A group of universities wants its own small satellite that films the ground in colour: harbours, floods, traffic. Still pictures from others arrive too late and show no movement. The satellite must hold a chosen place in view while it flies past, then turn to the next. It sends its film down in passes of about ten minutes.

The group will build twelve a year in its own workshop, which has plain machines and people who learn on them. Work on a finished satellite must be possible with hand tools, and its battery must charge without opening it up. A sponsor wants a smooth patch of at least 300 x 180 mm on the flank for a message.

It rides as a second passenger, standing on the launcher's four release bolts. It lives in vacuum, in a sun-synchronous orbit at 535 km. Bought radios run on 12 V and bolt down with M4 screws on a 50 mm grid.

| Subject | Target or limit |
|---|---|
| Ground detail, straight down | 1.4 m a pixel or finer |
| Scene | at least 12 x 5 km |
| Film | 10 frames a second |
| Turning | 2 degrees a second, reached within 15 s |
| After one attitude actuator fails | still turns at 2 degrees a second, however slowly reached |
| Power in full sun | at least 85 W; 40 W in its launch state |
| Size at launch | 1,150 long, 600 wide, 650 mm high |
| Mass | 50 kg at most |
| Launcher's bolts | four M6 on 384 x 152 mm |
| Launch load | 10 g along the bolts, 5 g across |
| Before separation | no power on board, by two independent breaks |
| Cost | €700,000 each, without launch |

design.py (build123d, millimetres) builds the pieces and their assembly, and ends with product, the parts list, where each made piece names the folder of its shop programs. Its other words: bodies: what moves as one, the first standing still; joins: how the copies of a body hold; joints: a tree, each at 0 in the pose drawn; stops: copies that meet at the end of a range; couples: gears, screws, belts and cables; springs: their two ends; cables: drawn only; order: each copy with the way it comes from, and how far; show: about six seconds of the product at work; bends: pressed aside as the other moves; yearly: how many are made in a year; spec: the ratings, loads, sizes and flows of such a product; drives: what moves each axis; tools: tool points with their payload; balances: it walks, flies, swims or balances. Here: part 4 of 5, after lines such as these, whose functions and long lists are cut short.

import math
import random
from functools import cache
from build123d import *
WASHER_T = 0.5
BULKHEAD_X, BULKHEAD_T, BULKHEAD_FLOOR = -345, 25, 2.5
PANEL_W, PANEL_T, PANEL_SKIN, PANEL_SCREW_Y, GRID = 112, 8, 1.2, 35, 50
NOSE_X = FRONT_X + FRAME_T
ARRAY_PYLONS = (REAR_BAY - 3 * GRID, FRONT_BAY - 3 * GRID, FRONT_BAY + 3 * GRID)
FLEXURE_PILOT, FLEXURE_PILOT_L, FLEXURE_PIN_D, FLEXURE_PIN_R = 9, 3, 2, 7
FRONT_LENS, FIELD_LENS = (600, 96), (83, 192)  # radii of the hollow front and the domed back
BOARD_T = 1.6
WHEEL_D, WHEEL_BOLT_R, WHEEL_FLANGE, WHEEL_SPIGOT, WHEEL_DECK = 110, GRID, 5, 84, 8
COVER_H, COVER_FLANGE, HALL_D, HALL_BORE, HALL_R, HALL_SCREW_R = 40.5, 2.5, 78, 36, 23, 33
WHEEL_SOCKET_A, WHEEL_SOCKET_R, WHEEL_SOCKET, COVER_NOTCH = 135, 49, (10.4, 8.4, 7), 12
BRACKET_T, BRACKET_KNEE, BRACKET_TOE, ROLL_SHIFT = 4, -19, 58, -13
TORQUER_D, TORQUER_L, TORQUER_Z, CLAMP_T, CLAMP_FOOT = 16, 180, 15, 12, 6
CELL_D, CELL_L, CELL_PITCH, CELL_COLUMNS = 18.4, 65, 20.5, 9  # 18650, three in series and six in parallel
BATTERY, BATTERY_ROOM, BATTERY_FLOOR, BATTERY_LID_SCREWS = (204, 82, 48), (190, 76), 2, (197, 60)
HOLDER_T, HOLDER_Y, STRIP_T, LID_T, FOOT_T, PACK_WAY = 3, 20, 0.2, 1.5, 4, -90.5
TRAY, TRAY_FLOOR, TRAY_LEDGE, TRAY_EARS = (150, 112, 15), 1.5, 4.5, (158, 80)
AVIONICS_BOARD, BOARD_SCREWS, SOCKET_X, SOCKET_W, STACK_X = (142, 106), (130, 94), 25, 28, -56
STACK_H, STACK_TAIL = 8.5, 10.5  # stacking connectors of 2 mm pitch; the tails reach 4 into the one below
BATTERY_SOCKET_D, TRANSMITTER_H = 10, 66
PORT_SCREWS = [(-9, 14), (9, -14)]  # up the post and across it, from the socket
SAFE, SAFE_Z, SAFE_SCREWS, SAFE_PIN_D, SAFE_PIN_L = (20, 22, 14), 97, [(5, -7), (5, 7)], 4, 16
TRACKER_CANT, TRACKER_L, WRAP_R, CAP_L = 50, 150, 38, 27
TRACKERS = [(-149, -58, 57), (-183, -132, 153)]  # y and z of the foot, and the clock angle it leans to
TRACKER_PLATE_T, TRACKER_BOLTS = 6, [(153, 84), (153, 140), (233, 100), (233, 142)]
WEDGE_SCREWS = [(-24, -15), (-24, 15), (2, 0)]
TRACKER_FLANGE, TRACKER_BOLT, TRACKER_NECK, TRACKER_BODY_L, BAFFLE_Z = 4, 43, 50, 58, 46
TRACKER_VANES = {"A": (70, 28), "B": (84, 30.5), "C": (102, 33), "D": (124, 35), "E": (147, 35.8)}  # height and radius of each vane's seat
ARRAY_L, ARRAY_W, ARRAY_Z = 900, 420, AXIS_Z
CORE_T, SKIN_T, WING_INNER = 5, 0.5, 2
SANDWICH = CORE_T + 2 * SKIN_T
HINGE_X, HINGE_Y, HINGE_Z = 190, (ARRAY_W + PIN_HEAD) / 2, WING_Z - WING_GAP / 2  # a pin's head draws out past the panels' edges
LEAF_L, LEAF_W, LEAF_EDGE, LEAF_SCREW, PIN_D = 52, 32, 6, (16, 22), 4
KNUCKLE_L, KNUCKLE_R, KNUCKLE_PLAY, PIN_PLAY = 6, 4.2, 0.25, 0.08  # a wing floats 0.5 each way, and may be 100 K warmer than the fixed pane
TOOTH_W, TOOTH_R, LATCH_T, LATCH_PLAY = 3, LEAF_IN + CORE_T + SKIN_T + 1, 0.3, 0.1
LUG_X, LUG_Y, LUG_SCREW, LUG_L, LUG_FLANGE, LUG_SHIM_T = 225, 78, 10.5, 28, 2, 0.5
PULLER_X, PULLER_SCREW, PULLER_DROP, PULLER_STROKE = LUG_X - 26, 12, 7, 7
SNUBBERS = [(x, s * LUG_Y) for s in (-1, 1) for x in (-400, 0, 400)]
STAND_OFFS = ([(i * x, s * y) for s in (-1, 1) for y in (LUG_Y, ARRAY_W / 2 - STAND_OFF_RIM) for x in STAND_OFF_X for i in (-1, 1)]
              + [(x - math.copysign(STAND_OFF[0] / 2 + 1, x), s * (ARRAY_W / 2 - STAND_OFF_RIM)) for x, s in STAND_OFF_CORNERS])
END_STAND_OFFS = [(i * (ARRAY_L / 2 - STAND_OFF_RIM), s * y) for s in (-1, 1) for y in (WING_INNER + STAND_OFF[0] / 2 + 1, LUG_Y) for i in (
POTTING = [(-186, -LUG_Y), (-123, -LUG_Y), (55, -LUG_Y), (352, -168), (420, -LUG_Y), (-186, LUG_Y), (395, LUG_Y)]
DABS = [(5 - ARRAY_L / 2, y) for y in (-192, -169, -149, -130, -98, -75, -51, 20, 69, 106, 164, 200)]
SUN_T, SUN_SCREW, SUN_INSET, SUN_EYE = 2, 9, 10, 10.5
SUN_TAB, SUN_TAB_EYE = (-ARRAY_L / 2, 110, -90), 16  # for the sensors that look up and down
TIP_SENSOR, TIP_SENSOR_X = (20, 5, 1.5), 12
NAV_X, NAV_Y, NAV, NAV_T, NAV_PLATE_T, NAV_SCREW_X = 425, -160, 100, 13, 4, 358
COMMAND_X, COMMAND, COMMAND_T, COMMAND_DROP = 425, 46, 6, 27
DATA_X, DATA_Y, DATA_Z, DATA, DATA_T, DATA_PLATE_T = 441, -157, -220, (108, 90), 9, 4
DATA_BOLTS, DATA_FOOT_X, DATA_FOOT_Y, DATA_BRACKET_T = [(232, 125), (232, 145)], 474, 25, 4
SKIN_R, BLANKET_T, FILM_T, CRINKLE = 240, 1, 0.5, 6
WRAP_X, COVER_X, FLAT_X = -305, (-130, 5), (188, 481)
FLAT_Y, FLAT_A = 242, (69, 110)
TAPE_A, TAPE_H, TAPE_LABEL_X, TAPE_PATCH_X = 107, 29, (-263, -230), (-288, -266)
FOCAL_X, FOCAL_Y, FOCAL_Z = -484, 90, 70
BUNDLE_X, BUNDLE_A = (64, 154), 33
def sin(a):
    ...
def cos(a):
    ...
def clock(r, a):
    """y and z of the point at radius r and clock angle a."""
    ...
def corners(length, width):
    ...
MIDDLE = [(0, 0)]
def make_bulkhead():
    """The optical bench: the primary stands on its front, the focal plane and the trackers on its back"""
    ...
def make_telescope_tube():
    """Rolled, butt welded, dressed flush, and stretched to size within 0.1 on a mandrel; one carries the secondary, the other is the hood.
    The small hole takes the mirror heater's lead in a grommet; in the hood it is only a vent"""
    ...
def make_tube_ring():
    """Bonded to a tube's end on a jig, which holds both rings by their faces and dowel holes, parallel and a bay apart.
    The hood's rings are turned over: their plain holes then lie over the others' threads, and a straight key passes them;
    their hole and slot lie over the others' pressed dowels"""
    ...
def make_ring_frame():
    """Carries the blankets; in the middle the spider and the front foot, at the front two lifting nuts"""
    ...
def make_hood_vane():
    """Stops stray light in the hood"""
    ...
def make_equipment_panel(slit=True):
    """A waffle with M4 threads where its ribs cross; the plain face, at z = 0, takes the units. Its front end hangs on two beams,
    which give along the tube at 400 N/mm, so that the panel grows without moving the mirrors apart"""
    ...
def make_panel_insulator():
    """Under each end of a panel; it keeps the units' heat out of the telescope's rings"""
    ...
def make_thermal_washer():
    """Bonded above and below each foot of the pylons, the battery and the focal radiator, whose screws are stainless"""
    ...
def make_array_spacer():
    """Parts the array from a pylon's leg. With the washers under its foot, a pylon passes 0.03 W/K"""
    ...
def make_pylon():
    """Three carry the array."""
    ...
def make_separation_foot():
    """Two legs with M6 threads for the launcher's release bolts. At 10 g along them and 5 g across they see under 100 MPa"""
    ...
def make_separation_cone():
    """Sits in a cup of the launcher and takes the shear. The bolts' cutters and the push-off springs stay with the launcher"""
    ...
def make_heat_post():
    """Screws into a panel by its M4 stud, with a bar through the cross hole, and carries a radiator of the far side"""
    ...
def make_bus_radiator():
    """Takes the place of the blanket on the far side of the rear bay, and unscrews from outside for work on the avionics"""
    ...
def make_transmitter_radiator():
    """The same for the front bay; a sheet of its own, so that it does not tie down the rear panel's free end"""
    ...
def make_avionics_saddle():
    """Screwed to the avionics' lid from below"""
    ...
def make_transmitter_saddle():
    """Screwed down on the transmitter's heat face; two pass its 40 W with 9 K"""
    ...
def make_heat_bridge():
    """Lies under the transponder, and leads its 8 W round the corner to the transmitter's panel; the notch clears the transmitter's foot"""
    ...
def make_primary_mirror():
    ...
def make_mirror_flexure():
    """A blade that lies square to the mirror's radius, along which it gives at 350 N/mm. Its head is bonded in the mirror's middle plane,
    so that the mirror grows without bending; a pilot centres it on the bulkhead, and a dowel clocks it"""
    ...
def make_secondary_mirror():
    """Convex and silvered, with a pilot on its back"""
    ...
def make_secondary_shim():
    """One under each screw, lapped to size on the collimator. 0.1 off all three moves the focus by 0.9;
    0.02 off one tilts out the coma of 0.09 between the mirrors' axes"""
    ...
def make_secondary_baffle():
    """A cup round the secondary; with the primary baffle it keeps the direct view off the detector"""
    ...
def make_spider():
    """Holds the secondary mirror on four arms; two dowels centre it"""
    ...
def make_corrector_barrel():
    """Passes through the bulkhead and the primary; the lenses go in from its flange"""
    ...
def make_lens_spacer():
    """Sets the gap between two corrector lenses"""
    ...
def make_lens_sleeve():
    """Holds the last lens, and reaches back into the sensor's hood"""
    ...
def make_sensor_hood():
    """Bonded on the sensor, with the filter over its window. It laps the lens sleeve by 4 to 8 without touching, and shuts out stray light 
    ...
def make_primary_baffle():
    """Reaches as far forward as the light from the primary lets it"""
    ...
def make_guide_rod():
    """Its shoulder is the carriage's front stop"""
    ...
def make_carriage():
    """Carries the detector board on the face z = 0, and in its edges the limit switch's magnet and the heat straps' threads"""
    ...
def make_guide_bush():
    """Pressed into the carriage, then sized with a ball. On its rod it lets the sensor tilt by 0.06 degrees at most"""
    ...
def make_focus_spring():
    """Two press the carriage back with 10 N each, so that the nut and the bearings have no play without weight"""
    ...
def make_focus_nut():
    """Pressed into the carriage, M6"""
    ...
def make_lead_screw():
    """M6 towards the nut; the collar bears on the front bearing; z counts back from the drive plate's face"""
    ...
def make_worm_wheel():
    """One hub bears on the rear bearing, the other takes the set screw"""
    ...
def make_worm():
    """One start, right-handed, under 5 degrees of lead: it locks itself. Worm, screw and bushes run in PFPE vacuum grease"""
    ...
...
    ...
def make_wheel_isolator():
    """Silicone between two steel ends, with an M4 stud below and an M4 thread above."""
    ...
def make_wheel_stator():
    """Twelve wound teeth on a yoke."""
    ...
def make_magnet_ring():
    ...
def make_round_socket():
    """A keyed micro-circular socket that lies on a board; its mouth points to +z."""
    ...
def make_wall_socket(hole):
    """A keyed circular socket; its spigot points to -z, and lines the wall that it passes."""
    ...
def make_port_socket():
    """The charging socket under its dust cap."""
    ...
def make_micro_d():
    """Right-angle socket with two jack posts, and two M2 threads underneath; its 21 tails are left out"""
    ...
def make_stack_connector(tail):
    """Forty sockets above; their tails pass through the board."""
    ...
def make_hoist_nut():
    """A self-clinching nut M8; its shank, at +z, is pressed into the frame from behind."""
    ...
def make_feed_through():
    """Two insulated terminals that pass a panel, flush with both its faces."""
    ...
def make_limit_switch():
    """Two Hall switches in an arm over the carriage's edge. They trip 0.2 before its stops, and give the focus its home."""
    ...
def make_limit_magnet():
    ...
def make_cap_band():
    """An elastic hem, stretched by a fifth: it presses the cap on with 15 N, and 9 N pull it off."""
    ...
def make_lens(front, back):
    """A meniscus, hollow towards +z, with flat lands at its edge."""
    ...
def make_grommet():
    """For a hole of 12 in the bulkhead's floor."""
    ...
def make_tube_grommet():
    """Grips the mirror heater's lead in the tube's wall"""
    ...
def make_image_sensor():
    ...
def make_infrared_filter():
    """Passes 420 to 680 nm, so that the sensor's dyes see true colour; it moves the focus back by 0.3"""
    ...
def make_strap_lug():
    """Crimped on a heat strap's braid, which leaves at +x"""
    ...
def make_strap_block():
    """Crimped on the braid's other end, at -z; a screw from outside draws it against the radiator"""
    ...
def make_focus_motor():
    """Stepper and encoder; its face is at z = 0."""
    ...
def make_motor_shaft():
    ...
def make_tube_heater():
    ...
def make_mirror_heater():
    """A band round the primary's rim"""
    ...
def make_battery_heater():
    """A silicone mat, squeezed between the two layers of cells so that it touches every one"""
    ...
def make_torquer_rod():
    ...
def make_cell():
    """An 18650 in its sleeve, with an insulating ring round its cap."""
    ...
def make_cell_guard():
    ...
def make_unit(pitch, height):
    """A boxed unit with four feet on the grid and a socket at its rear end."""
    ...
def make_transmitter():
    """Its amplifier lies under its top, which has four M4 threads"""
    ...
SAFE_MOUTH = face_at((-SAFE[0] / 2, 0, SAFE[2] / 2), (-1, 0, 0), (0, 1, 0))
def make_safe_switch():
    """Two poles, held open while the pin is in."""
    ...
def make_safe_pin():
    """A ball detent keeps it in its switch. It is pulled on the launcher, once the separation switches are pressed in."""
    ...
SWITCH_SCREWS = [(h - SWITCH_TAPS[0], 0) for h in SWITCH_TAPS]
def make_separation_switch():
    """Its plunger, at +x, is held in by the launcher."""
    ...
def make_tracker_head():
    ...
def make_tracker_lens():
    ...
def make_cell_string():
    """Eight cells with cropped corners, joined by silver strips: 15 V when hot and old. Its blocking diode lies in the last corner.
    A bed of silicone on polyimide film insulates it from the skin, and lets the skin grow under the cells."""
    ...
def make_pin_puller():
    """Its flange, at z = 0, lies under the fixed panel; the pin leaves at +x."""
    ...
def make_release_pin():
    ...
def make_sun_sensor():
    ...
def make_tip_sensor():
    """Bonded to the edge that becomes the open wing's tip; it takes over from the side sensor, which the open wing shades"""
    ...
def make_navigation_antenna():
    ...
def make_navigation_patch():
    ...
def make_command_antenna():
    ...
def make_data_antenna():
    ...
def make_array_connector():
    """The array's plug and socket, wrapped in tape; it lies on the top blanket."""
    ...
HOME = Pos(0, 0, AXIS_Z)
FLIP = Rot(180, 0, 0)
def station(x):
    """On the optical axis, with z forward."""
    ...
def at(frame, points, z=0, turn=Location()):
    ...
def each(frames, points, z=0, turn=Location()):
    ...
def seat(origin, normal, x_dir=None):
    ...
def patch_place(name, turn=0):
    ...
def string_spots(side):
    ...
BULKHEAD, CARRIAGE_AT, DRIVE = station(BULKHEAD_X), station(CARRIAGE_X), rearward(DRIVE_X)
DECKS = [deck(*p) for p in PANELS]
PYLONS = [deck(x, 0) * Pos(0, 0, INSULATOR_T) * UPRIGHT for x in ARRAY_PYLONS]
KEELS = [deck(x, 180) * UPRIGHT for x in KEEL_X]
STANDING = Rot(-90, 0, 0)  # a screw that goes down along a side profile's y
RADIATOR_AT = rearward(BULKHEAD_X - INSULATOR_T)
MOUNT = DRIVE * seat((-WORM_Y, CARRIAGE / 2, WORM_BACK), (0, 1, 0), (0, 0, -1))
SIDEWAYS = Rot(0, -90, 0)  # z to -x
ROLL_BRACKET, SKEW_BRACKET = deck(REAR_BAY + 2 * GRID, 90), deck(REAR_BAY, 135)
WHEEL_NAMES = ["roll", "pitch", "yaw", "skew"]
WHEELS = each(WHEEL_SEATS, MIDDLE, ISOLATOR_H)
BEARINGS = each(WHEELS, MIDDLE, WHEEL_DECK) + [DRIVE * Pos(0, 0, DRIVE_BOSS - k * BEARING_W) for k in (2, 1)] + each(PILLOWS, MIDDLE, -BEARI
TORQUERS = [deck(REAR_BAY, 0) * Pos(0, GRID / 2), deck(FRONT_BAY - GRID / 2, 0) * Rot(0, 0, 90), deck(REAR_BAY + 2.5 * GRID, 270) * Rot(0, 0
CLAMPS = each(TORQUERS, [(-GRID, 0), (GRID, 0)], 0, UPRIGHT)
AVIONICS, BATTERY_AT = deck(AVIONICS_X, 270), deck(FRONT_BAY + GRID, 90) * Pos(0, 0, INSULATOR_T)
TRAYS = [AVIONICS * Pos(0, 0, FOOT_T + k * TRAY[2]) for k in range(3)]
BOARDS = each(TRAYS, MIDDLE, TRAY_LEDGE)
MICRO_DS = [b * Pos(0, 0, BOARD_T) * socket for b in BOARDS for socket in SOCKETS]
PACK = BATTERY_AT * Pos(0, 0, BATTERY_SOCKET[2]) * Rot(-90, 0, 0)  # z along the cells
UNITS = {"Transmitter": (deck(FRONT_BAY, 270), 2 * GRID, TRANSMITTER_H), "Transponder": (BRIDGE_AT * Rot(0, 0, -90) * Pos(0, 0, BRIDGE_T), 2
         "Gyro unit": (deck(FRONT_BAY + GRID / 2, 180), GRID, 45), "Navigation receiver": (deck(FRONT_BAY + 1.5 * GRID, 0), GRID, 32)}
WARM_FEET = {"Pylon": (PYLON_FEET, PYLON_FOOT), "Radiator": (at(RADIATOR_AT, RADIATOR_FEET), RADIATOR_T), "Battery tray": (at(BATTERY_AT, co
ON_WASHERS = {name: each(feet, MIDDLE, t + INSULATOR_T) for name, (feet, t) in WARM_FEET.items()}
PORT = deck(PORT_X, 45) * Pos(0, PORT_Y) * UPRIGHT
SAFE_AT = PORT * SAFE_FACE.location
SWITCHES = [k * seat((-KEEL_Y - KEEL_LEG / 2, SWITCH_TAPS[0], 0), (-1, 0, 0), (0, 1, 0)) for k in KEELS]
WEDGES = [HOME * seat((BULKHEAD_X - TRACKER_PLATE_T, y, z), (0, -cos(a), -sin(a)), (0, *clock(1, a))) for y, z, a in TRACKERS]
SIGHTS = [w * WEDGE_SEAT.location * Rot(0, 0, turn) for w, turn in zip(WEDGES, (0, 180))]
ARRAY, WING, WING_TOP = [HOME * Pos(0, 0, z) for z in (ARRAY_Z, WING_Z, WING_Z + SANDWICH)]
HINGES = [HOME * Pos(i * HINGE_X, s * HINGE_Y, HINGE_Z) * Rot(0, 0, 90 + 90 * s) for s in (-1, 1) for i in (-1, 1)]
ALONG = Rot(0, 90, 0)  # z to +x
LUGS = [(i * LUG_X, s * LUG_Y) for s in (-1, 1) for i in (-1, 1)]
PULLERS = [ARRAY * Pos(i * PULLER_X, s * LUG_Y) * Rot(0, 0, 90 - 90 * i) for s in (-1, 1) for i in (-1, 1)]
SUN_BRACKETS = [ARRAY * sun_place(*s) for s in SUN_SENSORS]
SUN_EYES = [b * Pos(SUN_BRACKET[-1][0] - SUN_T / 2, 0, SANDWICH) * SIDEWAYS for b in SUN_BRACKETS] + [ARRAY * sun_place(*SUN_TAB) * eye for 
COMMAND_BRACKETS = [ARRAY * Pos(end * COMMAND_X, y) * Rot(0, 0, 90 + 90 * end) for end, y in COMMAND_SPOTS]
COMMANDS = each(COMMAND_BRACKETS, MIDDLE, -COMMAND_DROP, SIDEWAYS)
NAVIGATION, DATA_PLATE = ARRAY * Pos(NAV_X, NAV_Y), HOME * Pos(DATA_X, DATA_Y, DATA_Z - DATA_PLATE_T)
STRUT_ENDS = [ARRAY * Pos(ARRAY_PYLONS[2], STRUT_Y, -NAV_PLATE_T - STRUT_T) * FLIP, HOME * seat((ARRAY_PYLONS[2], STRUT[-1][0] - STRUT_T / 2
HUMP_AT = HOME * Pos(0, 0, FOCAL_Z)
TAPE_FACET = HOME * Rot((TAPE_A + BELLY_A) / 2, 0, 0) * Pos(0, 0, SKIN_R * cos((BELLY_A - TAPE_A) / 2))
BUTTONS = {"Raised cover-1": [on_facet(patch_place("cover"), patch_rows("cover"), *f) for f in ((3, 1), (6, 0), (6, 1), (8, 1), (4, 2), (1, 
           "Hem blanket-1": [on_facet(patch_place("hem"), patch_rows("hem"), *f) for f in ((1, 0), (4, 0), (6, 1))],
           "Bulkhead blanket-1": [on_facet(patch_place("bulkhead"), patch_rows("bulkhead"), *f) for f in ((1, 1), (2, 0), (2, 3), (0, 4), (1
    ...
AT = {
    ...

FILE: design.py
    "Hall screw": each(WHEELS, HALL_SCREWS, WHEEL_DECK + BOARD_T),
    "Cover screw": each(WHEELS, COVER_SCREWS, WHEEL_FLANGE + COVER_FLANGE),
    "Wheel screw": each(WHEELS, WHEEL_BOLTS, WHEEL_FLANGE + COVER_FLANGE),
    "Round socket": [w * Rot(0, 0, WHEEL_SOCKET_A) * seat((0, WHEEL_SOCKET_R + WHEEL_SOCKET[2] / 2, WHEEL_DECK + BOARD_T + WHEEL_SOCKET[1] / 2), (0, 1, 0), (1, 0, 0)) for w in WHEELS],
    "Wall socket": [s * seat((0, TRACKER_NECK / 2 + 0.97, TRACKER_SOCKET_Z), (0, 1, 0)) for s in SIGHTS],
    "Battery socket": [BATTERY_AT * seat(BATTERY_SOCKET, (-1, 0, 0))],
    "Roll bracket": [ROLL_BRACKET],
    "Skew bracket": [SKEW_BRACKET],
    "Bracket screw": at(ROLL_BRACKET, [(x, y) for x in (0, GRID) for y in ROLL_FEET], BRACKET_T) + at(SKEW_BRACKET, [(x, y) for x in (0, GRID) for y in SKEW_FEET], BRACKET_T),
    # equipment
    "Torquer rod": each(TORQUERS, MIDDLE, TORQUER_Z, ALONG),
    "Torquer clamp": CLAMPS,
    "Clamp screw": [c * Pos(k * GRID / 2, CLAMP_FOOT) * STANDING for c in CLAMPS + [PORT] for k in (-1, 1)],
    "Avionics base": [AVIONICS],
    "Avionics tray": TRAYS,
    "Power board": BOARDS[:1],
    "Interface board": BOARDS[1:2],
    "Computer board": BOARDS[2:],
    "Board screw": each(BOARDS, corners(*BOARD_SCREWS), BOARD_T),
    "Micro-D socket": MICRO_DS,
    "Socket screw": each(MICRO_DS, SOCKET_SCREWS, -BOARD_T, FLIP),
    "Stack socket": at(BOARDS[0], [(STACK_X, 0)], BOARD_T),
    "Stack connector": each(BOARDS[1:], [(STACK_X, 0)], BOARD_T),
    "Avionics lid": at(TRAYS[2], MIDDLE, TRAY[2]),
    "Stack screw": at(TRAYS[2], corners(*TRAY_EARS), TRAY[2] + LID_T),
    "Battery tray": [BATTERY_AT],
    "Cell": [PACK * Pos(*c) * Rot(180 * (k // 6 == 1), 0, 0) * Pos(0, 0, -CELL_L / 2) for k, c in enumerate(CELLS)],
    "Cell holder": [PACK * Pos(0, 0, s * HOLDER_Y) for s in (-1, 1)],
    "Series strip": [PACK * Rot(0, turn, 0) * Pos(-1.5 * CELL_PITCH, 0, CELL_L / 2) for turn in (0, 180)],
    "Terminal strip": [PACK * Rot(0, turn, 0) * Pos(3 * CELL_PITCH, 0, CELL_L / 2) for turn in (0, 180)],
    "Battery heater": [PACK],
    "Cell guard": [PACK * Pos(0, 0, -BATTERY_ROOM[1] / 2)],
    "Battery lid": at(BATTERY_AT, MIDDLE, BATTERY[2]),
    "Lid screw": at(BATTERY_AT, corners(*BATTERY_LID_SCREWS), BATTERY[2] + LID_T),
    "Battery screw": ON_WASHERS["Battery tray"],
    **{name: [unit[0]] for name, unit in UNITS.items()},
    "Foot screw": at(AVIONICS, corners(4 * GRID, 2 * GRID), FOOT_T) + [p for frame, pitch, _ in UNITS.values() for p in at(frame, corners(pitch, 2 * GRID), FOOT_T)],
    "Port post": [PORT],
    "Port socket": [PORT * PORT_FACE.location],
    "Port screw": at(PORT * PORT_FACE.location, PORT_SCREWS, 2),
    "Safe switch": [SAFE_AT],
    "Safe pin": [SAFE_AT * SAFE_MOUTH.location],
    "Safe screw": at(SAFE_AT, SAFE_SCREWS, SAFE[2]),
    "Separation switch": SWITCHES,
    "Switch screw": each(SWITCHES, SWITCH_SCREWS, 10),
    # star trackers
    "Tracker plate": [station(BULKHEAD_X - TRACKER_PLATE_T)],
    "Plate screw": at(BULKHEAD, [clock(*b) for b in TRACKER_BOLTS], -TRACKER_PLATE_T, FLIP),
    "Tracker wedge": WEDGES,
    "Wedge screw": at(BULKHEAD, [on_wedge(t, *s) for t in TRACKERS for s in WEDGE_SCREWS]),
    "Tracker body": SIGHTS,
    "Tracker head": each(SIGHTS, MIDDLE, 14),
    "Tracker lens": each(SIGHTS, MIDDLE, 28),
    "Tracker screw": each(SIGHTS, corners(TRACKER_BOLT, TRACKER_BOLT), TRACKER_FLANGE),
    "Tracker baffle": SIGHTS,
    **{f"Tracker vane {letter}": each(SIGHTS, MIDDLE, z) for letter, (z, _) in TRACKER_VANES.items()},
    "Baffle screw": [t * seat((0, s * 29, BAFFLE_Z + 6), (0, s, 0)) for t in SIGHTS for s in (-1, 1)],
    "Tracker wrap": [t * SIDEWAYS * Rot(a, 0, 0) for t in SIGHTS for a in (0, 120, 240)],
    "Tracker cap": each(SIGHTS, MIDDLE, TRACKER_L - 2 - CAP_L),
    "Cap band": each(SIGHTS, MIDDLE, TRACKER_L - CAP_L),
    # solar array
    "Centre back skin": [ARRAY],
    "Centre core": at(ARRAY, MIDDLE, SKIN_T),
    "Centre face skin": at(ARRAY, MIDDLE, SKIN_T + CORE_T),
    "Array screw": at(ARRAY, PYLON_SCREWS, SANDWICH),
    "Near wing core": at(WING, MIDDLE, SKIN_T),
    "Near wing skin": [WING, WING * Pos(0, 0, SKIN_T + CORE_T)],
    "Far wing core": at(WING, MIDDLE, SKIN_T),
    "Far wing skin": [WING, WING * Pos(0, 0, SKIN_T + CORE_T)],
    "Centre string": at(ARRAY, string_spots(-1) + string_spots(1), SANDWICH),
    "Near string": at(WING, string_spots(-1), 0, FLIP) + at(WING_TOP, string_spots(-1)),
    "Far string": at(WING, string_spots(1), 0, FLIP) + at(WING_TOP, string_spots(1)),
    "Snubber": at(ARRAY, SNUBBERS, SANDWICH),
    "Stand-off": at(ARRAY, STAND_OFFS, SANDWICH) + at(ARRAY, END_STAND_OFFS, SANDWICH, Rot(0, 0, 90)),
    "Potting pad": at(WING_TOP, POTTING),
    "Staking dab": at(WING_TOP, DABS),
    "Feed-through": at(ARRAY, feeds(0)) + at(WING, feeds(0)),
    "Hinge leaf": HINGES + [h * Rot(0, 180, 0) for h in HINGES],
    "Hinge latch": each(HINGES, MIDDLE, ARRAY_Z - HINGE_Z - LATCH_T),
    "Hinge pin": each(HINGES, [(-LEAF_L / 2, 0)], 0, ALONG),
    "Hinge clip": each(HINGES, [(LEAF_L / 2 + 2 * KNUCKLE_PLAY + 0.02, 0)], 0, ALONG),
    "Hinge sleeve": each(HINGES, [(2 * KNUCKLE_L + KNUCKLE_PLAY - LEAF_L / 2, 0)], 0, ALONG),
    "Hinge spring": [h * seat((SPRING_X, 0, 0), (-1, 0, 0), (0, 0, -1)) for h in HINGES],
    "Leaf screw": at(WING_TOP, leaf_screws((-1, 1))) + at(ARRAY, leaf_screws((-1, 1)), -LATCH_T, FLIP),
    "Hold-down lug": at(WING_TOP, LUGS, LUG_SHIM_T, FLIP),
    "Lug shim": at(WING_TOP, LUGS),
    "Lug screw": at(WING_TOP, lug_screws(-1) + lug_screws(1), LUG_SHIM_T + LUG_FLANGE),
    "Pin puller": PULLERS,
    "Release pin": each(PULLERS, [(22, 0)], -PULLER_DROP, ALONG),
    "Puller screw": at(ARRAY, PULLER_SCREWS + COMMAND_SCREWS, -2, FLIP),
    "Sun bracket": SUN_BRACKETS,
    "Sun tab": [ARRAY * sun_place(*SUN_TAB)],
    "Sun bracket screw": at(ARRAY, SUN_SCREWS, -SUN_T, FLIP),
    "Sun sensor": SUN_EYES,
    "Sun sensor screw": each(SUN_EYES, [(0, -SUN_EYE), (0, SUN_EYE)], 1.5),
    "Tip sensor": [WING * seat((s * TIP_SENSOR_X, s * WING_INNER, SANDWICH / 2), (0, -s, 0), (1, 0, 0)) for s in (-1, 1)],
    "Array connector": [HOME * Rot(BUNDLE_A, 0, 0)],
    # antennas
    "Command bracket": COMMAND_BRACKETS,
    "Command antenna": COMMANDS,
    "Command screw": each(COMMANDS, COMMAND_BOLTS, COMMAND_T),
    "Navigation plate": at(NAVIGATION, MIDDLE, -NAV_PLATE_T),
    "Navigation plate screw": at(ARRAY, NAV_SCREWS, -NAV_PLATE_T, FLIP),
    "Navigation antenna": [NAVIGATION],
    "Navigation patch": at(NAVIGATION, MIDDLE, NAV_T),
    "Navigation screw": at(NAVIGATION, NAV_BOLTS, NAV_T),
    "Strut": [HOME * Pos(ARRAY_PYLONS[2], 0) * Rot(0, 0, 90)],
    "Strut washer": STRUT_ENDS,
    "Strut screw": each(STRUT_ENDS, MIDDLE, WASHER_T),
    "Data bracket": [HOME],
    "Data bracket screw": at(station(NOSE_X + DATA_BRACKET_T), [clock(*b) for b in DATA_BOLTS]),
    "Data plate": [DATA_PLATE],
    "Data plate screw": at(DATA_PLATE, [(DATA_FOOT_X - DATA_X, k * DATA_FOOT_Y) for k in (-1, 1)], 0, FLIP),
    "Data antenna": [DATA_PLATE * FLIP],
    "Data screw": at(DATA_PLATE * FLIP, DATA_SCREWS, DATA_T),
    # blankets
    "Top blanket": [HOME],
    "Keel blanket": [HOME * FLIP],
    "Shoulder blanket": [HOME],
    "Side blanket": [patch_place("side")],
    "Rear side blanket": [patch_place("rear side")],
    "Hem blanket": [patch_place("hem")],
    "Raised cover": [patch_place("cover")],
    "Belly blanket": [patch_place("belly")],
    "Belly sheet": [patch_place("belly")],
    "Far blanket": [patch_place("far")],
    "Far shoulder blanket": [patch_place("far shoulder")],
    "Bulkhead blanket": [patch_place("bulkhead")],
    "Rim blanket": [patch_place("rim", turn) for turn in (0, RIM_SPAN)],
    "Front blanket": [station(NOSE_X)],
    "Rear blanket": [station(BULKHEAD_X - BLANKET_T)],
    "Focal blanket": [HOME * Pos(FOCAL_X + BLANKET_T, 0) * Rot(0, 0, -90)],
    "Focal lid blanket": [HOME],
    "Hump blanket": [HUMP_AT],
    "Message sheet": [HOME],
    "Name sheet": [HOME * Pos(FLAT_X[0], -FLAT_Y, FLAT_Y * cos(FLAT_A[0]) / sin(FLAT_A[0])) * Rot(90, 0, 0)],
    "Tape flag": [DATA_PLATE * Pos(-46, -DATA[1] / 2, -12) * Rot(90, 0, 0)],
    "Tape label": at(TAPE_FACET, [(sum(TAPE_LABEL_X) / 2, 0)]),
    "Tape patch": at(TAPE_FACET, [(sum(TAPE_PATCH_X) / 2, 0)]),
    "Blanket button": [p for places in BUTTONS.values() for p in places],
}

SCREWS = {
    "Ring screw": "ISO4762 M5x25", "Frame screw": "ISO10642 M4x14", "Panel screw": "ISO4762 M4x16", "Pylon screw": "ISO4762 M4x20",
    "Flexure screw": "ISO4762 M4x16", "Spider screw": "ISO4762 M4x20", "Secondary screw": "ISO4762 M4x25", "Barrel screw": "ISO4762 M4x12",
    "Rod screw": "ISO4762 M4x20", "Detector screw": "ISO4762 M2.5x6", "Drive screw": "ISO4762 M4x16", "Pillow screw": "ISO4762 M3x10",
    "Set screw": "ISO4026 M3x4", "Mount screw": "ISO4762 M3x12", "Motor screw": "ISO4762 M2.5x10", "Radiator screw": "ISO4762 M4x14",
    "Retainer screw": "ISO4762 M2x6", "End screw": "ISO4762 M3x6", "Hall screw": "ISO4762 M2x6", "Cover screw": "ISO4762 M3x6",
    "Wheel screw": "ISO4762 M4x12", "Bracket screw": "ISO4762 M4x12", "Clamp screw": "ISO4762 M4x12", "Board screw": "ISO4762 M2.5x5",
    "Stack screw": "ISO4762 M3x50", "Lid screw": "ISO4762 M3x8", "Foot screw": "ISO4762 M4x12", "Switch screw": "ISO4762 M3x16",
    "Plate screw": "ISO4762 M4x14", "Wedge screw": "ISO10642 M4x14", "Tracker screw": "ISO4762 M3x10", "Baffle screw": "ISO4026 M3x4",
    "Array screw": "ISO10642 M6x30", "Leaf screw": "ISO7380 M3x5", "Lug screw": "ISO7380 M3x8", "Puller screw": "ISO4762 M3x6",
    "Sun bracket screw": "ISO4762 M3x6", "Sun sensor screw": "ISO4762 M2x4", "Command screw": "ISO4762 M2x8", "Navigation plate screw": "ISO4762 M3x8",
    "Navigation screw": "ISO4762 M3x16", "Strut screw": "ISO4762 M3x6", "Data bracket screw": "ISO4762 M4x8", "Data plate screw": "ISO10642 M3x8",
    "Data screw": "ISO4762 M3x12", "Rear keel screw": "ISO4762 M6x25", "Front keel screw": "ISO4762 M6x16", "Post screw": "ISO7380 M4x8",
    "Limit screw": "ISO4762 M2x8", "Trim screw": "ISO4026 M3x4", "Socket screw": "ISO4762 M2x6", "Port screw": "ISO7380 M3x8",
    "Saddle screw": "ISO7380 M4x8", "Transmitter screw": "ISO4762 M4x14", "Bridge screw": "ISO4762 M4x8", "Strap screw": "ISO7380 M4x10",
    "Battery screw": "ISO4762 M4x16", "Safe screw": "ISO4762 M3x20",
}
STAINLESS_SCREWS = ("Pylon screw", "Array screw", "Radiator screw", "Battery screw")  # A2-70; they cross a thermal break

if __name__ == "__main__":
    assembly = Compound(children=[
        *[place * make_bulkhead() for place in AT["Bulkhead"]],  # Bulkhead
        *[place * make_telescope_tube() for place in AT["Telescope tube"]],  # Telescope tube
        *[place * make_tube_ring() for place in AT["Tube ring"]],  # Tube ring
        *[place * make_ring_frame() for place in AT["Ring frame"]],  # Ring frame
        *[place * make_hood_vane() for place in AT["Hood vane"]],  # Hood vane
        *[place * make_tube_heater() for place in AT["Tube heater"]],  # Tube heater
        *[place * make_tube_blanket() for place in AT["Tube blanket"]],  # Tube blanket
        *[place * make_dowel(4) for place in AT["Dowel"]],  # Dowel
        *[place * make_screw(SCREWS["Ring screw"]) for place in AT["Ring screw"]],  # Ring screw
        *[place * make_screw(SCREWS["Frame screw"]) for place in AT["Frame screw"]],  # Frame screw
        *[place * make_hoist_nut() for place in AT["Hoist nut"]],  # Hoist nut
        *[place * make_equipment_panel() for place in AT["Equipment panel"]],  # Equipment panel
        *[place * make_panel_insulator() for place in AT["Panel insulator"]],  # Panel insulator
        *[place * make_screw(SCREWS["Panel screw"]) for place in AT["Panel screw"]],  # Panel screw
        *[place * make_pylon() for place in AT["Pylon"]],  # Pylon
        *[place * make_thermal_washer() for place in AT["Thermal washer"]],  # Thermal washer
        *[place * make_array_spacer() for place in AT["Array spacer"]],  # Array spacer
        *[place * make_screw(SCREWS["Pylon screw"]) for place in AT["Pylon screw"]],  # Pylon screw
        *[place * make_separation_foot() for place in AT["Separation foot"]],  # Separation foot
        *[place * make_separation_cone() for place in AT["Separation cone"]],  # Separation cone
        *[place * make_screw(SCREWS["Rear keel screw"]) for place in AT["Rear keel screw"]],  # Rear keel screw
        *[place * make_screw(SCREWS["Front keel screw"]) for place in AT["Front keel screw"]],  # Front keel screw
        *[place * make_grommet() for place in AT["Grommet"]],  # Grommet
        *[place * make_heat_post() for place in AT["Heat post"]],  # Heat post
        *[place * make_bus_radiator() for place in AT["Bus radiator"]],  # Bus radiator
        *[place * make_transmitter_radiator() for place in AT["Transmitter radiator"]],  # Transmitter radiator
        *[place * make_screw(SCREWS["Post screw"]) for place in AT["Post screw"]],  # Post screw
        *[place * make_avionics_saddle() for place in AT["Avionics saddle"]],  # Avionics saddle
        *[place * make_transmitter_saddle() for place in AT["Transmitter saddle"]],  # Transmitter saddle
        *[place * make_screw(SCREWS["Saddle screw"]) for place in AT["Saddle screw"]],  # Saddle screw
        *[place * make_screw(SCREWS["Transmitter screw"]) for place in AT["Transmitter screw"]],  # Transmitter screw
        *[place * make_heat_bridge() for place in AT["Heat bridge"]],  # Heat bridge
        *[place * make_screw(SCREWS["Bridge screw"]) for place in AT["Bridge screw"]],  # Bridge screw
        *[place * make_mirror_flexure() for place in AT["Mirror flexure"]],  # Mirror flexure
        *[place * make_dowel(FLEXURE_PIN_D) for place in AT["Flexure dowel"]],  # Flexure dowel
        *[place * make_screw(SCREWS["Flexure screw"]) for place in AT["Flexure screw"]],  # Flexure screw
        *[place * make_primary_mirror() for place in AT["Primary mirror"]],  # Primary mirror
        *[place * make_tube_grommet() for place in AT["Tube grommet"]],  # Tube grommet
        *[place * make_mirror_heater() for place in AT["Mirror heater"]],  # Mirror heater
        *[place * make_spider() for place in AT["Spider"]],  # Spider
        *[place * make_secondary_shim() for place in AT["Secondary shim"]],  # Secondary shim
        *[place * make_secondary_baffle() for place in AT["Secondary baffle"]],  # Secondary baffle
        *[place * make_secondary_mirror() for place in AT["Secondary mirror"]],  # Secondary mirror
        *[place * make_screw(SCREWS["Spider screw"]) for place in AT["Spider screw"]],  # Spider screw
        *[place * make_screw(SCREWS["Secondary screw"]) for place in AT["Secondary screw"]],  # Secondary screw
        *[place * make_corrector_barrel() for place in AT["Corrector barrel"]],  # Corrector barrel
        *[place * make_lens(*FRONT_LENS) for place in AT["Front lens"]],  # Front lens
        *[place * make_lens(*FIELD_LENS) for place in AT["Field lens"]],  # Field lens
        *[place * make_lens_spacer() for place in AT["Lens spacer"]],  # Lens spacer
        *[place * make_lens_sleeve() for place in AT["Lens sleeve"]],  # Lens sleeve
        *[place * make_screw(SCREWS["Barrel screw"]) for place in AT["Barrel screw"]],  # Barrel screw
        *[place * make_primary_baffle() for place in AT["Primary baffle"]],  # Primary baffle
        *[place * make_guide_rod() for place in AT["Guide rod"]],  # Guide rod
        *[place * make_screw(SCREWS["Rod screw"]) for place in AT["Rod screw"]],  # Rod screw
        *[place * make_carriage() for place in AT["Carriage"]],  # Carriage
        *[place * make_guide_bush() for place in AT["Guide bush"]],  # Guide bush
        *[place * make_focus_spring() for place in AT["Focus spring"]],  # Focus spring
        *[place * make_focus_nut() for place in AT["Focus nut"]],  # Focus nut

        *[place * make_detector_board() for place in AT["Detector board"]],  # Detector board
        *[place * make_image_sensor() for place in AT["Image sensor"]],  # Image sensor
        *[place * make_sensor_hood() for place in AT["Sensor hood"]],  # Sensor hood
        *[place * make_infrared_filter() for place in AT["Infrared filter"]],  # Infrared filter
        *[place * make_limit_magnet() for place in AT["Limit magnet"]],  # Limit magnet
        *[place * make_limit_switch() for place in AT["Limit switch"]],  # Limit switch
        *[place * make_screw(SCREWS["Limit screw"]) for place in AT["Limit screw"]],  # Limit screw
        *[place * make_screw(SCREWS["Detector screw"]) for place in AT["Detector screw"]],  # Detector screw
        *[place * make_drive_plate() for place in AT["Drive plate"]],  # Drive plate
        *[place * make_screw(SCREWS["Drive screw"]) for place in AT["Drive screw"]],  # Drive screw
        *[place * make_lead_screw() for place in AT["Lead screw"]],  # Lead screw
        *[place * make_worm_wheel() for place in AT["Worm wheel"]],  # Worm wheel
        *[place * make_worm() for place in AT["Worm"]],  # Worm
        *[place * make_worm_pillow() for place in AT["Worm pillow"]],  # Worm pillow
        *[place * make_screw(SCREWS["Pillow screw"]) for place in AT["Pillow screw"]],  # Pillow screw
        *[place * make_coupling() for place in AT["Coupling"]],  # Coupling
        *[place * make_screw(SCREWS["Set screw"]) for place in AT["Set screw"]],  # Set screw
        *[place * make_motor_mount() for place in AT["Motor mount"]],  # Motor mount
        *[place * make_screw(SCREWS["Mount screw"]) for place in AT["Mount screw"]],  # Mount screw
        *[place * make_focus_motor() for place in AT["Focus motor"]],  # Focus motor
        *[place * make_motor_shaft() for place in AT["Motor shaft"]],  # Motor shaft
        *[place * make_screw(SCREWS["Motor screw"]) for place in AT["Motor screw"]],  # Motor screw
        *[place * make_radiator() for place in AT["Radiator"]],  # Radiator
        *[place * make_screw(SCREWS["Radiator screw"]) for place in AT["Radiator screw"]],  # Radiator screw
        *[place * make_strap_lug() for place in AT["Strap lug"]],  # Strap lug
        *[place * make_strap_block() for place in AT["Strap block"]],  # Strap block
        *[place * make_screw(SCREWS["Strap screw"]) for place in AT["Strap screw"]],  # Strap screw
        *[place * make_bearing_inner() for place in AT["Bearing inner ring"]],  # Bearing inner ring
        *[place * make_bearing_outer() for place in AT["Bearing outer ring"]],  # Bearing outer ring
        *[place * make_bearing_inner() for place in AT["Flanged bearing inner ring"]],  # Flanged bearing inner ring
        *[place * make_flanged_outer() for place in AT["Flanged bearing outer ring"]],  # Flanged bearing outer ring
        *[place * make_bearing_retainer() for place in AT["Bearing retainer"]],  # Bearing retainer
        *[place * make_screw(SCREWS["Retainer screw"]) for place in AT["Retainer screw"]],  # Retainer screw
        *[place * make_end_washer() for place in AT["End washer"]],  # End washer
        *[place * make_screw(SCREWS["End screw"]) for place in AT["End screw"]],  # End screw
        *[place * make_wheel_base() for place in AT["Wheel base"]],  # Wheel base
        *[place * make_wheel_cover() for place in AT["Wheel cover"]],  # Wheel cover
        *[place * make_flywheel() for place in AT["Flywheel"]],  # Flywheel
        *[place * make_wheel_shaft() for place in AT["Wheel shaft"]],  # Wheel shaft
        *[place * make_inner_spacer() for place in AT["Inner spacer"]],  # Inner spacer
        *[place * make_wave_spring() for place in AT["Wave spring"]],  # Wave spring
        *[place * make_screw(SCREWS["Trim screw"]) for place in AT["Trim screw"]],  # Trim screw
        *[place * make_wheel_isolator() for place in AT["Wheel isolator"]],  # Wheel isolator
        *[place * make_wheel_stator() for place in AT["Wheel stator"]],  # Wheel stator
        *[place * make_magnet_ring() for place in AT["Magnet ring"]],  # Magnet ring
        *[place * make_hall_board() for place in AT["Hall board"]],  # Hall board
        *[place * make_screw(SCREWS["Hall screw"]) for place in AT["Hall screw"]],  # Hall screw
        *[place * make_screw(SCREWS["Cover screw"]) for place in AT["Cover screw"]],  # Cover screw
        *[place * make_screw(SCREWS["Wheel screw"]) for place in AT["Wheel screw"]],  # Wheel screw
        *[place * make_round_socket() for place in AT["Round socket"]],  # Round socket
        *[place * make_wall_socket(6) for place in AT["Wall socket"]],  # Wall socket
        *[place * make_wall_socket(BATTERY_SOCKET_D) for place in AT["Battery socket"]],  # Battery socket
        *[place * make_roll_bracket() for place in AT["Roll bracket"]],  # Roll bracket
        *[place * make_skew_bracket() for place in AT["Skew bracket"]],  # Skew bracket
        *[place * make_screw(SCREWS["Bracket screw"]) for place in AT["Bracket screw"]],  # Bracket screw
        *[place * make_torquer_rod() for place in AT["Torquer rod"]],  # Torquer rod
        *[place * make_torquer_clamp() for place in AT["Torquer clamp"]],  # Torquer clamp
        *[place * make_screw(SCREWS["Clamp screw"]) for place in AT["Clamp screw"]],  # Clamp screw
        *[place * make_avionics_base() for place in AT["Avionics base"]],  # Avionics base
        *[place * make_avionics_tray() for place in AT["Avionics tray"]],  # Avionics tray
        *[place * make_power_board() for place in AT["Power board"]],  # Power board
        *[place * make_interface_board() for place in AT["Interface board"]],  # Interface board
        *[place * make_computer_board() for place in AT["Computer board"]],  # Computer board
        *[place * make_screw(SCREWS["Board screw"]) for place in AT["Board screw"]],  # Board screw
        *[place * make_micro_d() for place in AT["Micro-D socket"]],  # Micro-D socket
        *[place * make_screw(SCREWS["Socket screw"]) for place in AT["Socket screw"]],  # Socket screw
        *[place * make_stack_connector(BOARD_T + 1) for place in AT["Stack socket"]],  # Stack socket
        *[place * make_stack_connector(STACK_TAIL) for place in AT["Stack connector"]],  # Stack connector
        *[place * make_avionics_lid() for place in AT["Avionics lid"]],  # Avionics lid
        *[place * make_screw(SCREWS["Stack screw"]) for place in AT["Stack screw"]],  # Stack screw
        *[place * make_battery_tray() for place in AT["Battery tray"]],  # Battery tray
        *[place * make_cell() for place in AT["Cell"]],  # Cell
        *[place * make_cell_holder() for place in AT["Cell holder"]],  # Cell holder
        *[place * make_series_strip() for place in AT["Series strip"]],  # Series strip
        *[place * make_terminal_strip() for place in AT["Terminal strip"]],  # Terminal strip
        *[place * make_battery_heater() for place in AT["Battery heater"]],  # Battery heater
        *[place * make_cell_guard() for place in AT["Cell guard"]],  # Cell guard
        *[place * make_battery_lid() for place in AT["Battery lid"]],  # Battery lid
        *[place * make_screw(SCREWS["Lid screw"]) for place in AT["Lid screw"]],  # Lid screw
        *[place * make_screw(SCREWS["Battery screw"]) for place in AT["Battery screw"]],  # Battery screw
        *[place * make_transmitter() for place in AT["Transmitter"]],  # Transmitter
        *[place * make_unit(*UNITS["Transponder"][1:]) for place in AT["Transponder"]],  # Transponder
        *[place * make_unit(*UNITS["Gyro unit"][1:]) for place in AT["Gyro unit"]],  # Gyro unit
        *[place * make_unit(*UNITS["Navigation receiver"][1:]) for place in AT["Navigation receiver"]],  # Navigation receiver
        *[place * make_screw(SCREWS["Foot screw"]) for place in AT["Foot screw"]],  # Foot screw
        *[place * make_port_post() for place in AT["Port post"]],  # Port post
        *[place * make_port_socket() for place in AT["Port socket"]],  # Port socket
        *[place * make_screw(SCREWS["Port screw"]) for place in AT["Port screw"]],  # Port screw
        *[place * make_safe_switch() for place in AT["Safe switch"]],  # Safe switch
        *[place * make_safe_pin() for place in AT["Safe pin"]],  # Safe pin
        *[place * make_screw(SCREWS["Safe screw"]) for place in AT["Safe screw"]],  # Safe screw
        *[place * make_separation_switch() for place in AT["Separation switch"]],  # Separation switch
        *[place * make_screw(SCREWS["Switch screw"]) for place in AT["Switch screw"]],  # Switch screw
        *[place * make_tracker_plate() for place in AT["Tracker plate"]],  # Tracker plate
        *[place * make_screw(SCREWS["Plate screw"]) for place in AT["Plate screw"]],  # Plate screw
        *[place * make_tracker_wedge() for place in AT["Tracker wedge"]],  # Tracker wedge
        *[place * make_screw(SCREWS["Wedge screw"]) for place in AT["Wedge screw"]],  # Wedge screw
        *[place * make_tracker_body() for place in AT["Tracker body"]],  # Tracker body
        *[place * make_tracker_head() for place in AT["Tracker head"]],  # Tracker head
        *[place * make_tracker_lens() for place in AT["Tracker lens"]],  # Tracker lens
        *[place * make_screw(SCREWS["Tracker screw"]) for place in AT["Tracker screw"]],  # Tracker screw
        *[place * make_tracker_baffle() for place in AT["Tracker baffle"]],  # Tracker baffle
        *[place * make_tracker_vane("A") for place in AT["Tracker vane A"]],  # Tracker vane A
        *[place * make_tracker_vane("B") for place in AT["Tracker vane B"]],  # Tracker vane B
        *[place * make_tracker_vane("C") for place in AT["Tracker vane C"]],  # Tracker vane C
        *[place * make_tracker_vane("D") for place in AT["Tracker vane D"]],  # Tracker vane D
        *[place * make_tracker_vane("E") for place in AT["Tracker vane E"]],  # Tracker vane E
        *[place * make_screw(SCREWS["Baffle screw"]) for place in AT["Baffle screw"]],  # Baffle screw
        *[place * make_tracker_wrap() for place in AT["Tracker wrap"]],  # Tracker wrap
        *[place * make_tracker_cap() for place in AT["Tracker cap"]],  # Tracker cap
        *[place * make_cap_band() for place in AT["Cap band"]],  # Cap band
        *[place * make_centre_back_skin() for place in AT["Centre back skin"]],  # Centre back skin
        *[place * make_centre_core() for place in AT["Centre core"]],  # Centre core
        *[place * make_centre_face_skin() for place in AT["Centre face skin"]],  # Centre face skin
        *[place * make_screw(SCREWS["Array screw"]) for place in AT["Array screw"]],  # Array screw
        *[place * make_near_wing_core() for place in AT["Near wing core"]],  # Near wing core
        *[place * make_near_wing_skin() for place in AT["Near wing skin"]],  # Near wing skin
        *[place * make_far_wing_core() for place in AT["Far wing core"]],  # Far wing core
        *[place * make_far_wing_skin() for place in AT["Far wing skin"]],  # Far wing skin
        *[place * make_cell_string() for place in AT["Centre string"]],  # Centre string
        *[place * make_cell_string() for place in AT["Near string"]],  # Near string
        *[place * make_cell_string() for place in AT["Far string"]],  # Far string
        *[place * make_snubber() for place in AT["Snubber"]],  # Snubber
        *[place * make_stand_off() for place in AT["Stand-off"]],  # Stand-off
        *[place * make_potting_pad() for place in AT["Potting pad"]],  # Potting pad
        *[place * make_staking_dab() for place in AT["Staking dab"]],  # Staking dab
        *[place * make_feed_through() for place in AT["Feed-through"]],  # Feed-through
        *[place * make_hinge_leaf() for place in AT["Hinge leaf"]],  # Hinge leaf
        *[place * make_hinge_latch() for place in AT["Hinge latch"]],  # Hinge latch
        *[place * make_hinge_pin() for place in AT["Hinge pin"]],  # Hinge pin
        *[place * make_e_clip() for place in AT["Hinge clip"]],  # Hinge clip
        *[place * make_hinge_sleeve() for place in AT["Hinge sleeve"]],  # Hinge sleeve
        *[place * make_hinge_spring() for place in AT["Hinge spring"]],  # Hinge spring
        *[place * make_screw(SCREWS["Leaf screw"]) for place in AT["Leaf screw"]],  # Leaf screw
        *[place * make_hold_down_lug() for place in AT["Hold-down lug"]],  # Hold-down lug
        *[place * make_lug_shim() for place in AT["Lug shim"]],  # Lug shim
        *[place * make_screw(SCREWS["Lug screw"]) for place in AT["Lug screw"]],  # Lug screw
        *[place * make_pin_puller() for place in AT["Pin puller"]],  # Pin puller
        *[place * make_release_pin() for place in AT["Release pin"]],  # Release pin
        *[place * make_screw(SCREWS["Puller screw"]) for place in AT["Puller screw"]],  # Puller screw
        *[place * make_sun_bracket() for place in AT["Sun bracket"]],  # Sun bracket
        *[place * make_sun_tab() for place in AT["Sun tab"]],  # Sun tab
        *[place * make_screw(SCREWS["Sun bracket screw"]) for place in AT["Sun bracket screw"]],  # Sun bracket screw
        *[place * make_sun_sensor() for place in AT["Sun sensor"]],  # Sun sensor
        *[place * make_screw(SCREWS["Sun sensor screw"]) for place in AT["Sun sensor screw"]],  # Sun sensor screw
        *[place * make_tip_sensor() for place in AT["Tip sensor"]],  # Tip sensor
        *[place * make_array_connector() for place in AT["Array connector"]],  # Array connector
        *[place * make_command_bracket() for place in AT["Command bracket"]],  # Command bracket
        *[place * make_command_antenna() for place in AT["Command antenna"]],  # Command antenna
        *[place * make_screw(SCREWS["Command screw"]) for place in AT["Command screw"]],  # Command screw
        *[place * make_navigation_plate() for place in AT["Navigation plate"]],  # Navigation plate
        *[place * make_screw(SCREWS["Navigation plate screw"]) for place in AT["Navigation plate screw"]],  # Navigation plate screw
        *[place * make_navigation_antenna() for place in AT["Navigation antenna"]],  # Navigation antenna
        *[place * make_navigation_patch() for place in AT["Navigation patch"]],  # Navigation patch
        *[place * make_screw(SCREWS["Navigation screw"]) for place in AT["Navigation screw"]],  # Navigation screw
        *[place * make_strut() for place in AT["Strut"]],  # Strut
        *[place * make_washer() for place in AT["Strut washer"]],  # Strut washer
        *[place * make_screw(SCREWS["Strut screw"]) for place in AT["Strut screw"]],  # Strut screw
        *[place * make_data_bracket() for place in AT["Data bracket"]],  # Data bracket
        *[place * make_screw(SCREWS["Data bracket screw"]) for place in AT["Data bracket screw"]],  # Data bracket screw
        *[place * make_data_plate() for place in AT["Data plate"]],  # Data plate
        *[place * make_screw(SCREWS["Data plate screw"]) for place in AT["Data plate screw"]],  # Data plate screw
        *[place * make_data_antenna() for place in AT["Data antenna"]],  # Data antenna
        *[place * make_screw(SCREWS["Data screw"]) for place in AT["Data screw"]],  # Data screw
        *[place * make_top_blanket() for place in AT["Top blanket"]],  # Top blanket
        *[place * make_keel_blanket() for place in AT["Keel blanket"]],  # Keel blanket
        *[place * make_shoulder_blanket() for place in AT["Shoulder blanket"]],  # Shoulder blanket
        *[place * make_side_blanket() for place in AT["Side blanket"]],  # Side blanket
        *[place * make_rear_side_blanket() for place in AT["Rear side blanket"]],  # Rear side blanket
        *[place * make_hem_blanket() for place in AT["Hem blanket"]],  # Hem blanket
        *[place * make_raised_cover() for place in AT["Raised cover"]],  # Raised cover
        *[place * make_belly_blanket() for place in AT["Belly blanket"]],  # Belly blanket
        *[place * make_belly_sheet() for place in AT["Belly sheet"]],  # Belly sheet
        *[place * make_far_blanket() for place in AT["Far blanket"]],  # Far blanket
        *[place * make_far_shoulder_blanket() for place in AT["Far shoulder blanket"]],  # Far shoulder blanket
        *[place * make_bulkhead_blanket() for place in AT["Bulkhead blanket"]],  # Bulkhead blanket
        *[place * make_rim_blanket() for place in AT["Rim blanket"]],  # Rim blanket
        *[place * make_front_blanket() for place in AT["Front blanket"]],  # Front blanket
        *[place * make_rear_blanket() for place in AT["Rear blanket"]],  # Rear blanket
        *[place * make_focal_blanket() for place in AT["Focal blanket"]],  # Focal blanket
        *[place * make_focal_lid_blanket() for place in AT["Focal lid blanket"]],  # Focal lid blanket
        *[place * make_hump_blanket() for place in AT["Hump blanket"]],  # Hump blanket
        *[place * make_message_sheet() for place in AT["Message sheet"]],  # Message sheet
        *[place * make_name_sheet() for place in AT["Name sheet"]],  # Name sheet
        *[place * make_tape_flag() for place in AT["Tape flag"]],  # Tape flag
        *[place * make_tape_label() for place in AT["Tape label"]],  # Tape label
        *[place * make_tape_patch() for place in AT["Tape patch"]],  # Tape patch
        *[place * make_blanket_button() for place in AT["Blanket button"]],  # Blanket button
    ])


# ---------------------------------------------------------------- product
def copies(piece, *numbers):
    return [f"{piece}-{k}" for k in numbers or range(1, len(AT[piece]) + 1)]


def share(k, each_has, before=0):
    """The numbers of the copies that belong to the k-th of several equal units."""
    return range(before + k * each_has + 1, before + (k + 1) * each_has + 1)


def spot(place, *local):
    return (place * Pos(*local or (0, 0, 0))).position


def listed(vector):
    return [round(v, 5) for v in vector]


def towards(place, way=(0, 0, 1)):
    return listed(spot(place, *way) - spot(place))


def put(piece, *numbers, way=(0, 0, 1), travel=40, together=True):
    """Steps that bring copies in along one of their own directions; those that come the same way share a step."""
    steps = {}
    for k in numbers or range(1, len(AT[piece]) + 1):
        direction = towards(AT[piece][k - 1], way)
        steps.setdefault(tuple(direction) if together else k, {"put": [], "from": direction, "travel": travel})["put"].append(f"{piece}-{k}")
    return list(steps.values())


def reach_in(piece, *numbers, lift=30):
    """Steps for screws that are laid in from the side, towards the optical axis; a long straight key drives them through the front ring."""
    return [{"put": [f"{piece}-{k}"], "path": [towards(AT[piece][k - 1], (0, 0, lift)), listed(Vector(0, *tuple(spot(AT[piece][k - 1]) - spot(HOME))[1:]))]} for k in numbers]


def unit(names, place, way=(0, 0, 1), travel=60):
    return [{"put": names, "from": towards(place, way), "travel": travel}]


def group(name, steps, place=None, way=(0, 0, 1), travel=120):
    first = [{"put": steps[0]["put"]}]
    return [{"group": name, "steps": first + steps[1:]}] + (unit([f"@{name}"], place, way, travel) if place else [])


def bearing(k, way=(0, 0, 1)):
    return unit([f"Bearing outer ring-{k}", f"Bearing inner ring-{k}"], BEARINGS[k - 1], way, 40)


BACK, UPWARD, OUTBOARD = (0, 0, -1), (0, 1, 0), (0, -1, 0)
WASHER_OWNERS = [f"{name}-{k * len(AT[name]) // len(feet) + 1}" for name, (feet, _) in WARM_FEET.items() for k in range(len(feet)) for _ in range(2)]


def washer_steps(owner):
    """Bonds the thermal washers under and over the feet of one copy."""
    numbers = [n for n, name in enumerate(WASHER_OWNERS, 1) if name == owner]
    return put("Thermal washer", *numbers[::2], way=BACK, travel=10) + put("Thermal washer", *numbers[1::2], travel=10)


def wheel_steps(k):
    n, w = k + 1, WHEELS[k]
    return put("Wheel isolator", *share(k, 4), travel=20) + group(f"{WHEEL_NAMES[k]} wheel", [
        *put("Wheel base", n), *put("Wave spring", n), *bearing(n), *put("Inner spacer", n), *unit([f"Flanged bearing outer ring-{n}", f"Flanged bearing inner ring-{n}"], w, travel=40),
        *group(f"{WHEEL_NAMES[k]} board", put("Hall board", n) + unit([f"Round socket-{n}"], w, travel=20), w, travel=40), *put("Hall screw", *share(k, 2)), *put("Wheel stator", n),
        *put("Bearing retainer", n + 1), *put("Retainer screw", *share(n, 3)),
        *group(f"{WHEEL_NAMES[k]} rotor", [*put("Flywheel", n), *put("Wheel shaft", n, way=BACK), *put("Magnet ring", n, way=BACK)], w, travel=50),
        *put("End washer", n + 1), *put("End screw", n + 1), *put("Trim screw", *share(k, 2), travel=10), *put("Wheel cover", n, travel=50), *put("Cover screw", *share(k, 2))], w, travel=60
    ) + put("Wheel screw", *share(k, 4))


def tray_steps(k, board):
    sockets = [*put("Micro-D socket", *share(k, 4)), *put("Socket screw", *share(k, 8)), *(put("Stack connector", k) if k else put("Stack socket"))]
    return [*put("Avionics tray", k + 1), *group(board.lower(), put(board) + sockets, BOARDS[k], travel=40), *put("Board screw", *share(k, 4))]


def tracker_steps(k):
    n = k + 1
    return [*group(f"tracker {n}", [*put("Tracker body", n), *put("Tracker head", n, way=BACK), *put("Tracker lens", n), *put("Wall socket", n)], SIGHTS[k]),
            *put("Tracker screw", *share(k, 4)), *group(f"baffle {n}", put("Tracker baffle", n) + [s for letter in TRACKER_VANES for s in put(f"Tracker vane {letter}", n, travel=90)], SIGHTS[k], travel=40),
            *put("Baffle screw", *share(k, 2), travel=10)]


WING_PADS = {"Potting pad": POTTING, "Staking dab": DABS}


def on_wing(spots, k):
    """The numbers of the copies that lie on the near (0) or the far wing (1)."""
    return [n for n, (_, y) in enumerate(spots, 1) if (y > 0) == k]


def wing_steps(k, side):
    pads = [s for piece, spots in WING_PADS.items() for s in put(piece, *on_wing(spots, k))]
    return group(f"{side.lower()} wing", [*put(f"{side} wing skin", 1), *put(f"{side} wing core"), *put(f"{side} wing skin", 2), *put("Feed-through", k + 3), *put(f"{side} string"), *pads,
                                          *put("Hinge leaf", *share(k, 2, 4), way=OUTBOARD), *put("Leaf screw", *share(k, 4)), *put("Tip sensor", k + 1, travel=10)], WING)


def hinge_steps(k):
    n = k + 1
    return [*group(f"spring {n}", put("Hinge spring", n) + put("Hinge sleeve", n), HINGES[k], OUTBOARD, 30),
            *put("Hinge pin", n, way=BACK, travel=60), *put("Hinge clip", n, way=(-1, 0, 0), travel=10)]


ORDER = [
    {"put": ["Bulkhead-1"]}, *put("Grommet", way=BACK, travel=10), *put("Guide rod"), *put("Rod screw"), *put("Flexure dowel"), *put("Mirror flexure"), *put("Flexure screw"),
    *put("Primary mirror"), *put("Mirror heater", way=(1, 0, 0)),
    *group("corrector", put("Corrector barrel") + [s for copy in (("Front lens", 1), ("Lens spacer", 1), ("Field lens", 1), ("Lens spacer", 2), ("Field lens", 2), ("Lens sleeve", 1)) for s in put(*copy, way=BACK, travel=70)], BULKHEAD, BACK, 140),
    *put("Barrel screw"), *put("Primary baffle"), *put("Dowel", 1, 2),
    *group("metering tube", [*put("Telescope tube", 1), *put("Tube ring", 1, way=BACK), *put("Tube ring", 2), *put("Tube heater"), *put("Tube blanket"), *put("Tube grommet", travel=10), *put("Dowel", 3, 4)], BULKHEAD, travel=200),
    *put("Ring screw", *range(1, 9)), *put("Ring frame", 1), *put("Frame screw", 1, 2, 3, 4),
    *group("secondary", [*put("Spider"), *put("Dowel", 5, 6, way=BACK), *put("Secondary shim"), *put("Secondary baffle"), *put("Secondary mirror", travel=80), *put("Secondary screw")], BULKHEAD), *put("Spider screw"),
    *group("hood", [*put("Telescope tube", 2), *put("Tube ring", 3), *put("Tube ring", 4, way=BACK), *put("Hood vane", travel=300, together=False)], BULKHEAD),
    *reach_in("Ring screw", *range(9, 17)), *group("front frame", put("Ring frame", 2) + put("Hoist nut", way=BACK), BULKHEAD), *put("Frame screw", 5, 6, 7, 8),
    *put("Focus spring", way=BACK, travel=70), *group("detector", [*put("Carriage"), *put("Guide bush", way=BACK), *put("Focus nut", way=BACK), *put("Limit magnet"),
                                                                *put("Detector board"), *put("Image sensor"), *put("Sensor hood"), *put("Infrared filter"), *put("Detector screw")], DRIVE, travel=60),
    *group("focus drive", [
        *put("Drive plate"), *bearing(5), *bearing(6), *put("Bearing retainer", 1), *put("Retainer screw", 1, 2, 3), *put("Lead screw", way=BACK, travel=60),
        *put("Worm wheel"), *put("End washer", 1), *put("End screw", 1), *put("Set screw", 1),
        *group("worm", [*put("Worm"), *bearing(7, BACK), *bearing(8, BACK), *put("Worm pillow", way=BACK), *put("Coupling"), *put("Set screw", 2)], DRIVE, (-1, 0, 0), 50), *put("Pillow screw"),
        *group("focus motor", [*put("Motor mount"), *unit(["Focus motor-1", "Motor shaft-1"], MOUNT), *put("Motor screw")], MOUNT), *put("Mount screw"), *put("Set screw", 3),
        *put("Limit switch"), *put("Limit screw")], DRIVE),
    *put("Drive screw"), *put("Strap lug", travel=20), *put("Strap screw", 1, 2),
    *[s for k, place in enumerate(DECKS) for s in group(f"panel {k + 1}", put("Equipment panel", k + 1) + put("Panel insulator", *share(k, 2), way=BACK, travel=10), place, travel=40)],
    *put("Panel screw"),
    *[s for k, place in enumerate(PYLONS) for s in group(f"pylon {k + 1}", put("Pylon", k + 1) + washer_steps(f"Pylon-{k + 1}") + put("Array spacer", *share(k, 2)), place, UPWARD, 40)], *put("Pylon screw"),
    *[s for k, place in enumerate(KEELS) for s in group(f"foot {k + 1}", put("Separation foot", k + 1) + put("Separation cone", *share(k, 2)), place, UPWARD, 90)], *put("Rear keel screw"), *put("Front keel screw"),
    *put("Rear blanket", way=BACK, travel=200), *group("focal radiator", put("Radiator") + washer_steps("Radiator-1"), RADIATOR_AT, travel=160), *put("Radiator screw"),
    *put("Strap block", way=UPWARD, travel=60), *put("Strap screw", 3, 4),
    *wheel_steps(1), *wheel_steps(2),
    *group("roll unit", put("Roll bracket") + wheel_steps(0), ROLL_BRACKET), *group("skew unit", put("Skew bracket") + wheel_steps(3), SKEW_BRACKET), *put("Bracket screw"),
    *[s for k in range(3) for s in group(f"torquer {k + 1}", put("Torquer rod", k + 1) + put("Torquer clamp", 2 * k + 1, way=BACK, travel=60) + put("Torquer clamp", 2 * k + 2, travel=60), TORQUERS[k])],
    *put("Port post", way=UPWARD), *put("Clamp screw"),
    *group("avionics", [*put("Avionics base"), *tray_steps(0, "Power board"), *tray_steps(1, "Interface board"), *tray_steps(2, "Computer board"),
                        *group("avionics lid", put("Avionics lid") + put("Avionics saddle", way=UPWARD) + put("Saddle screw", 1, 2, 3, 4), AVIONICS, travel=40), *put("Stack screw", travel=60)], AVIONICS),
    *group("battery", [*put("Battery tray"), *washer_steps("Battery tray-1"), *put("Cell guard", travel=20), *put("Battery socket"),
                       *group("cell pack", [*put("Cell holder", 1), *unit(copies("Cell"), PACK), *put("Battery heater", travel=60), *put("Cell holder", 2), *put("Series strip"), *put("Terminal strip")], BATTERY_AT),
                       *put("Battery lid"), *put("Lid screw")], BATTERY_AT),
    *put("Battery screw"), *put("Heat bridge"), *put("Bridge screw"), *[s for name in UNITS for s in put(name)], *put("Foot screw"),
    *put("Heat post"), *put("Transmitter saddle", way=UPWARD), *put("Transmitter screw"),
    *group("tracker mount", [*put("Tracker plate"), *put("Tracker wedge", way=UPWARD), *put("Wedge screw")], DRIVE), *put("Plate screw"), *tracker_steps(0), *tracker_steps(1),
    *put("Top blanket", travel=120), *put("Port socket"), *put("Port screw"), *unit(["Safe switch-1", "Safe pin-1"], SAFE_AT, travel=30), *put("Safe screw"), *put("Array connector"),
    *group("centre panel", [
        *put("Centre back skin"), *put("Centre core"), *put("Centre face skin"), *put("Feed-through", 1, 2), *put("Centre string"), *put("Snubber"), *put("Stand-off"),
        *put("Hinge leaf", 1, 2, 3, 4, way=OUTBOARD), *put("Hinge latch", way=BACK, travel=15), *put("Leaf screw", *range(9, 17)),
        *[s for k in range(1, 5) for s in unit([f"Pin puller-{k}", f"Release pin-{k}"], ARRAY, BACK)], *put("Command bracket", way=BACK), *put("Puller screw"),
        *put("Command antenna"), *put("Command screw"), *put("Sun bracket", way=BACK), *put("Sun tab", way=BACK), *put("Sun bracket screw"), *put("Sun sensor"), *put("Sun sensor screw"),
        *put("Navigation plate", way=BACK), *put("Navigation plate screw"), *unit(["Navigation antenna-1", "Navigation patch-1"], ARRAY), *put("Navigation screw"),
        *put("Strut", way=BACK), *put("Strut washer", 1), *put("Strut screw", 1)], ARRAY),
    *put("Array screw"), *put("Strut washer", 2), *put("Strut screw", 2), *wing_steps(0, "Near"), *wing_steps(1, "Far"), *put("Lug shim"),
    *[{**put("Hold-down lug", k + 1, way=BACK)[0], "aside": {f"Release pin-{k + 1}": towards(PULLERS[k], (-PULLER_STROKE, 0, 0))}} for k in range(4)], *put("Lug screw"),
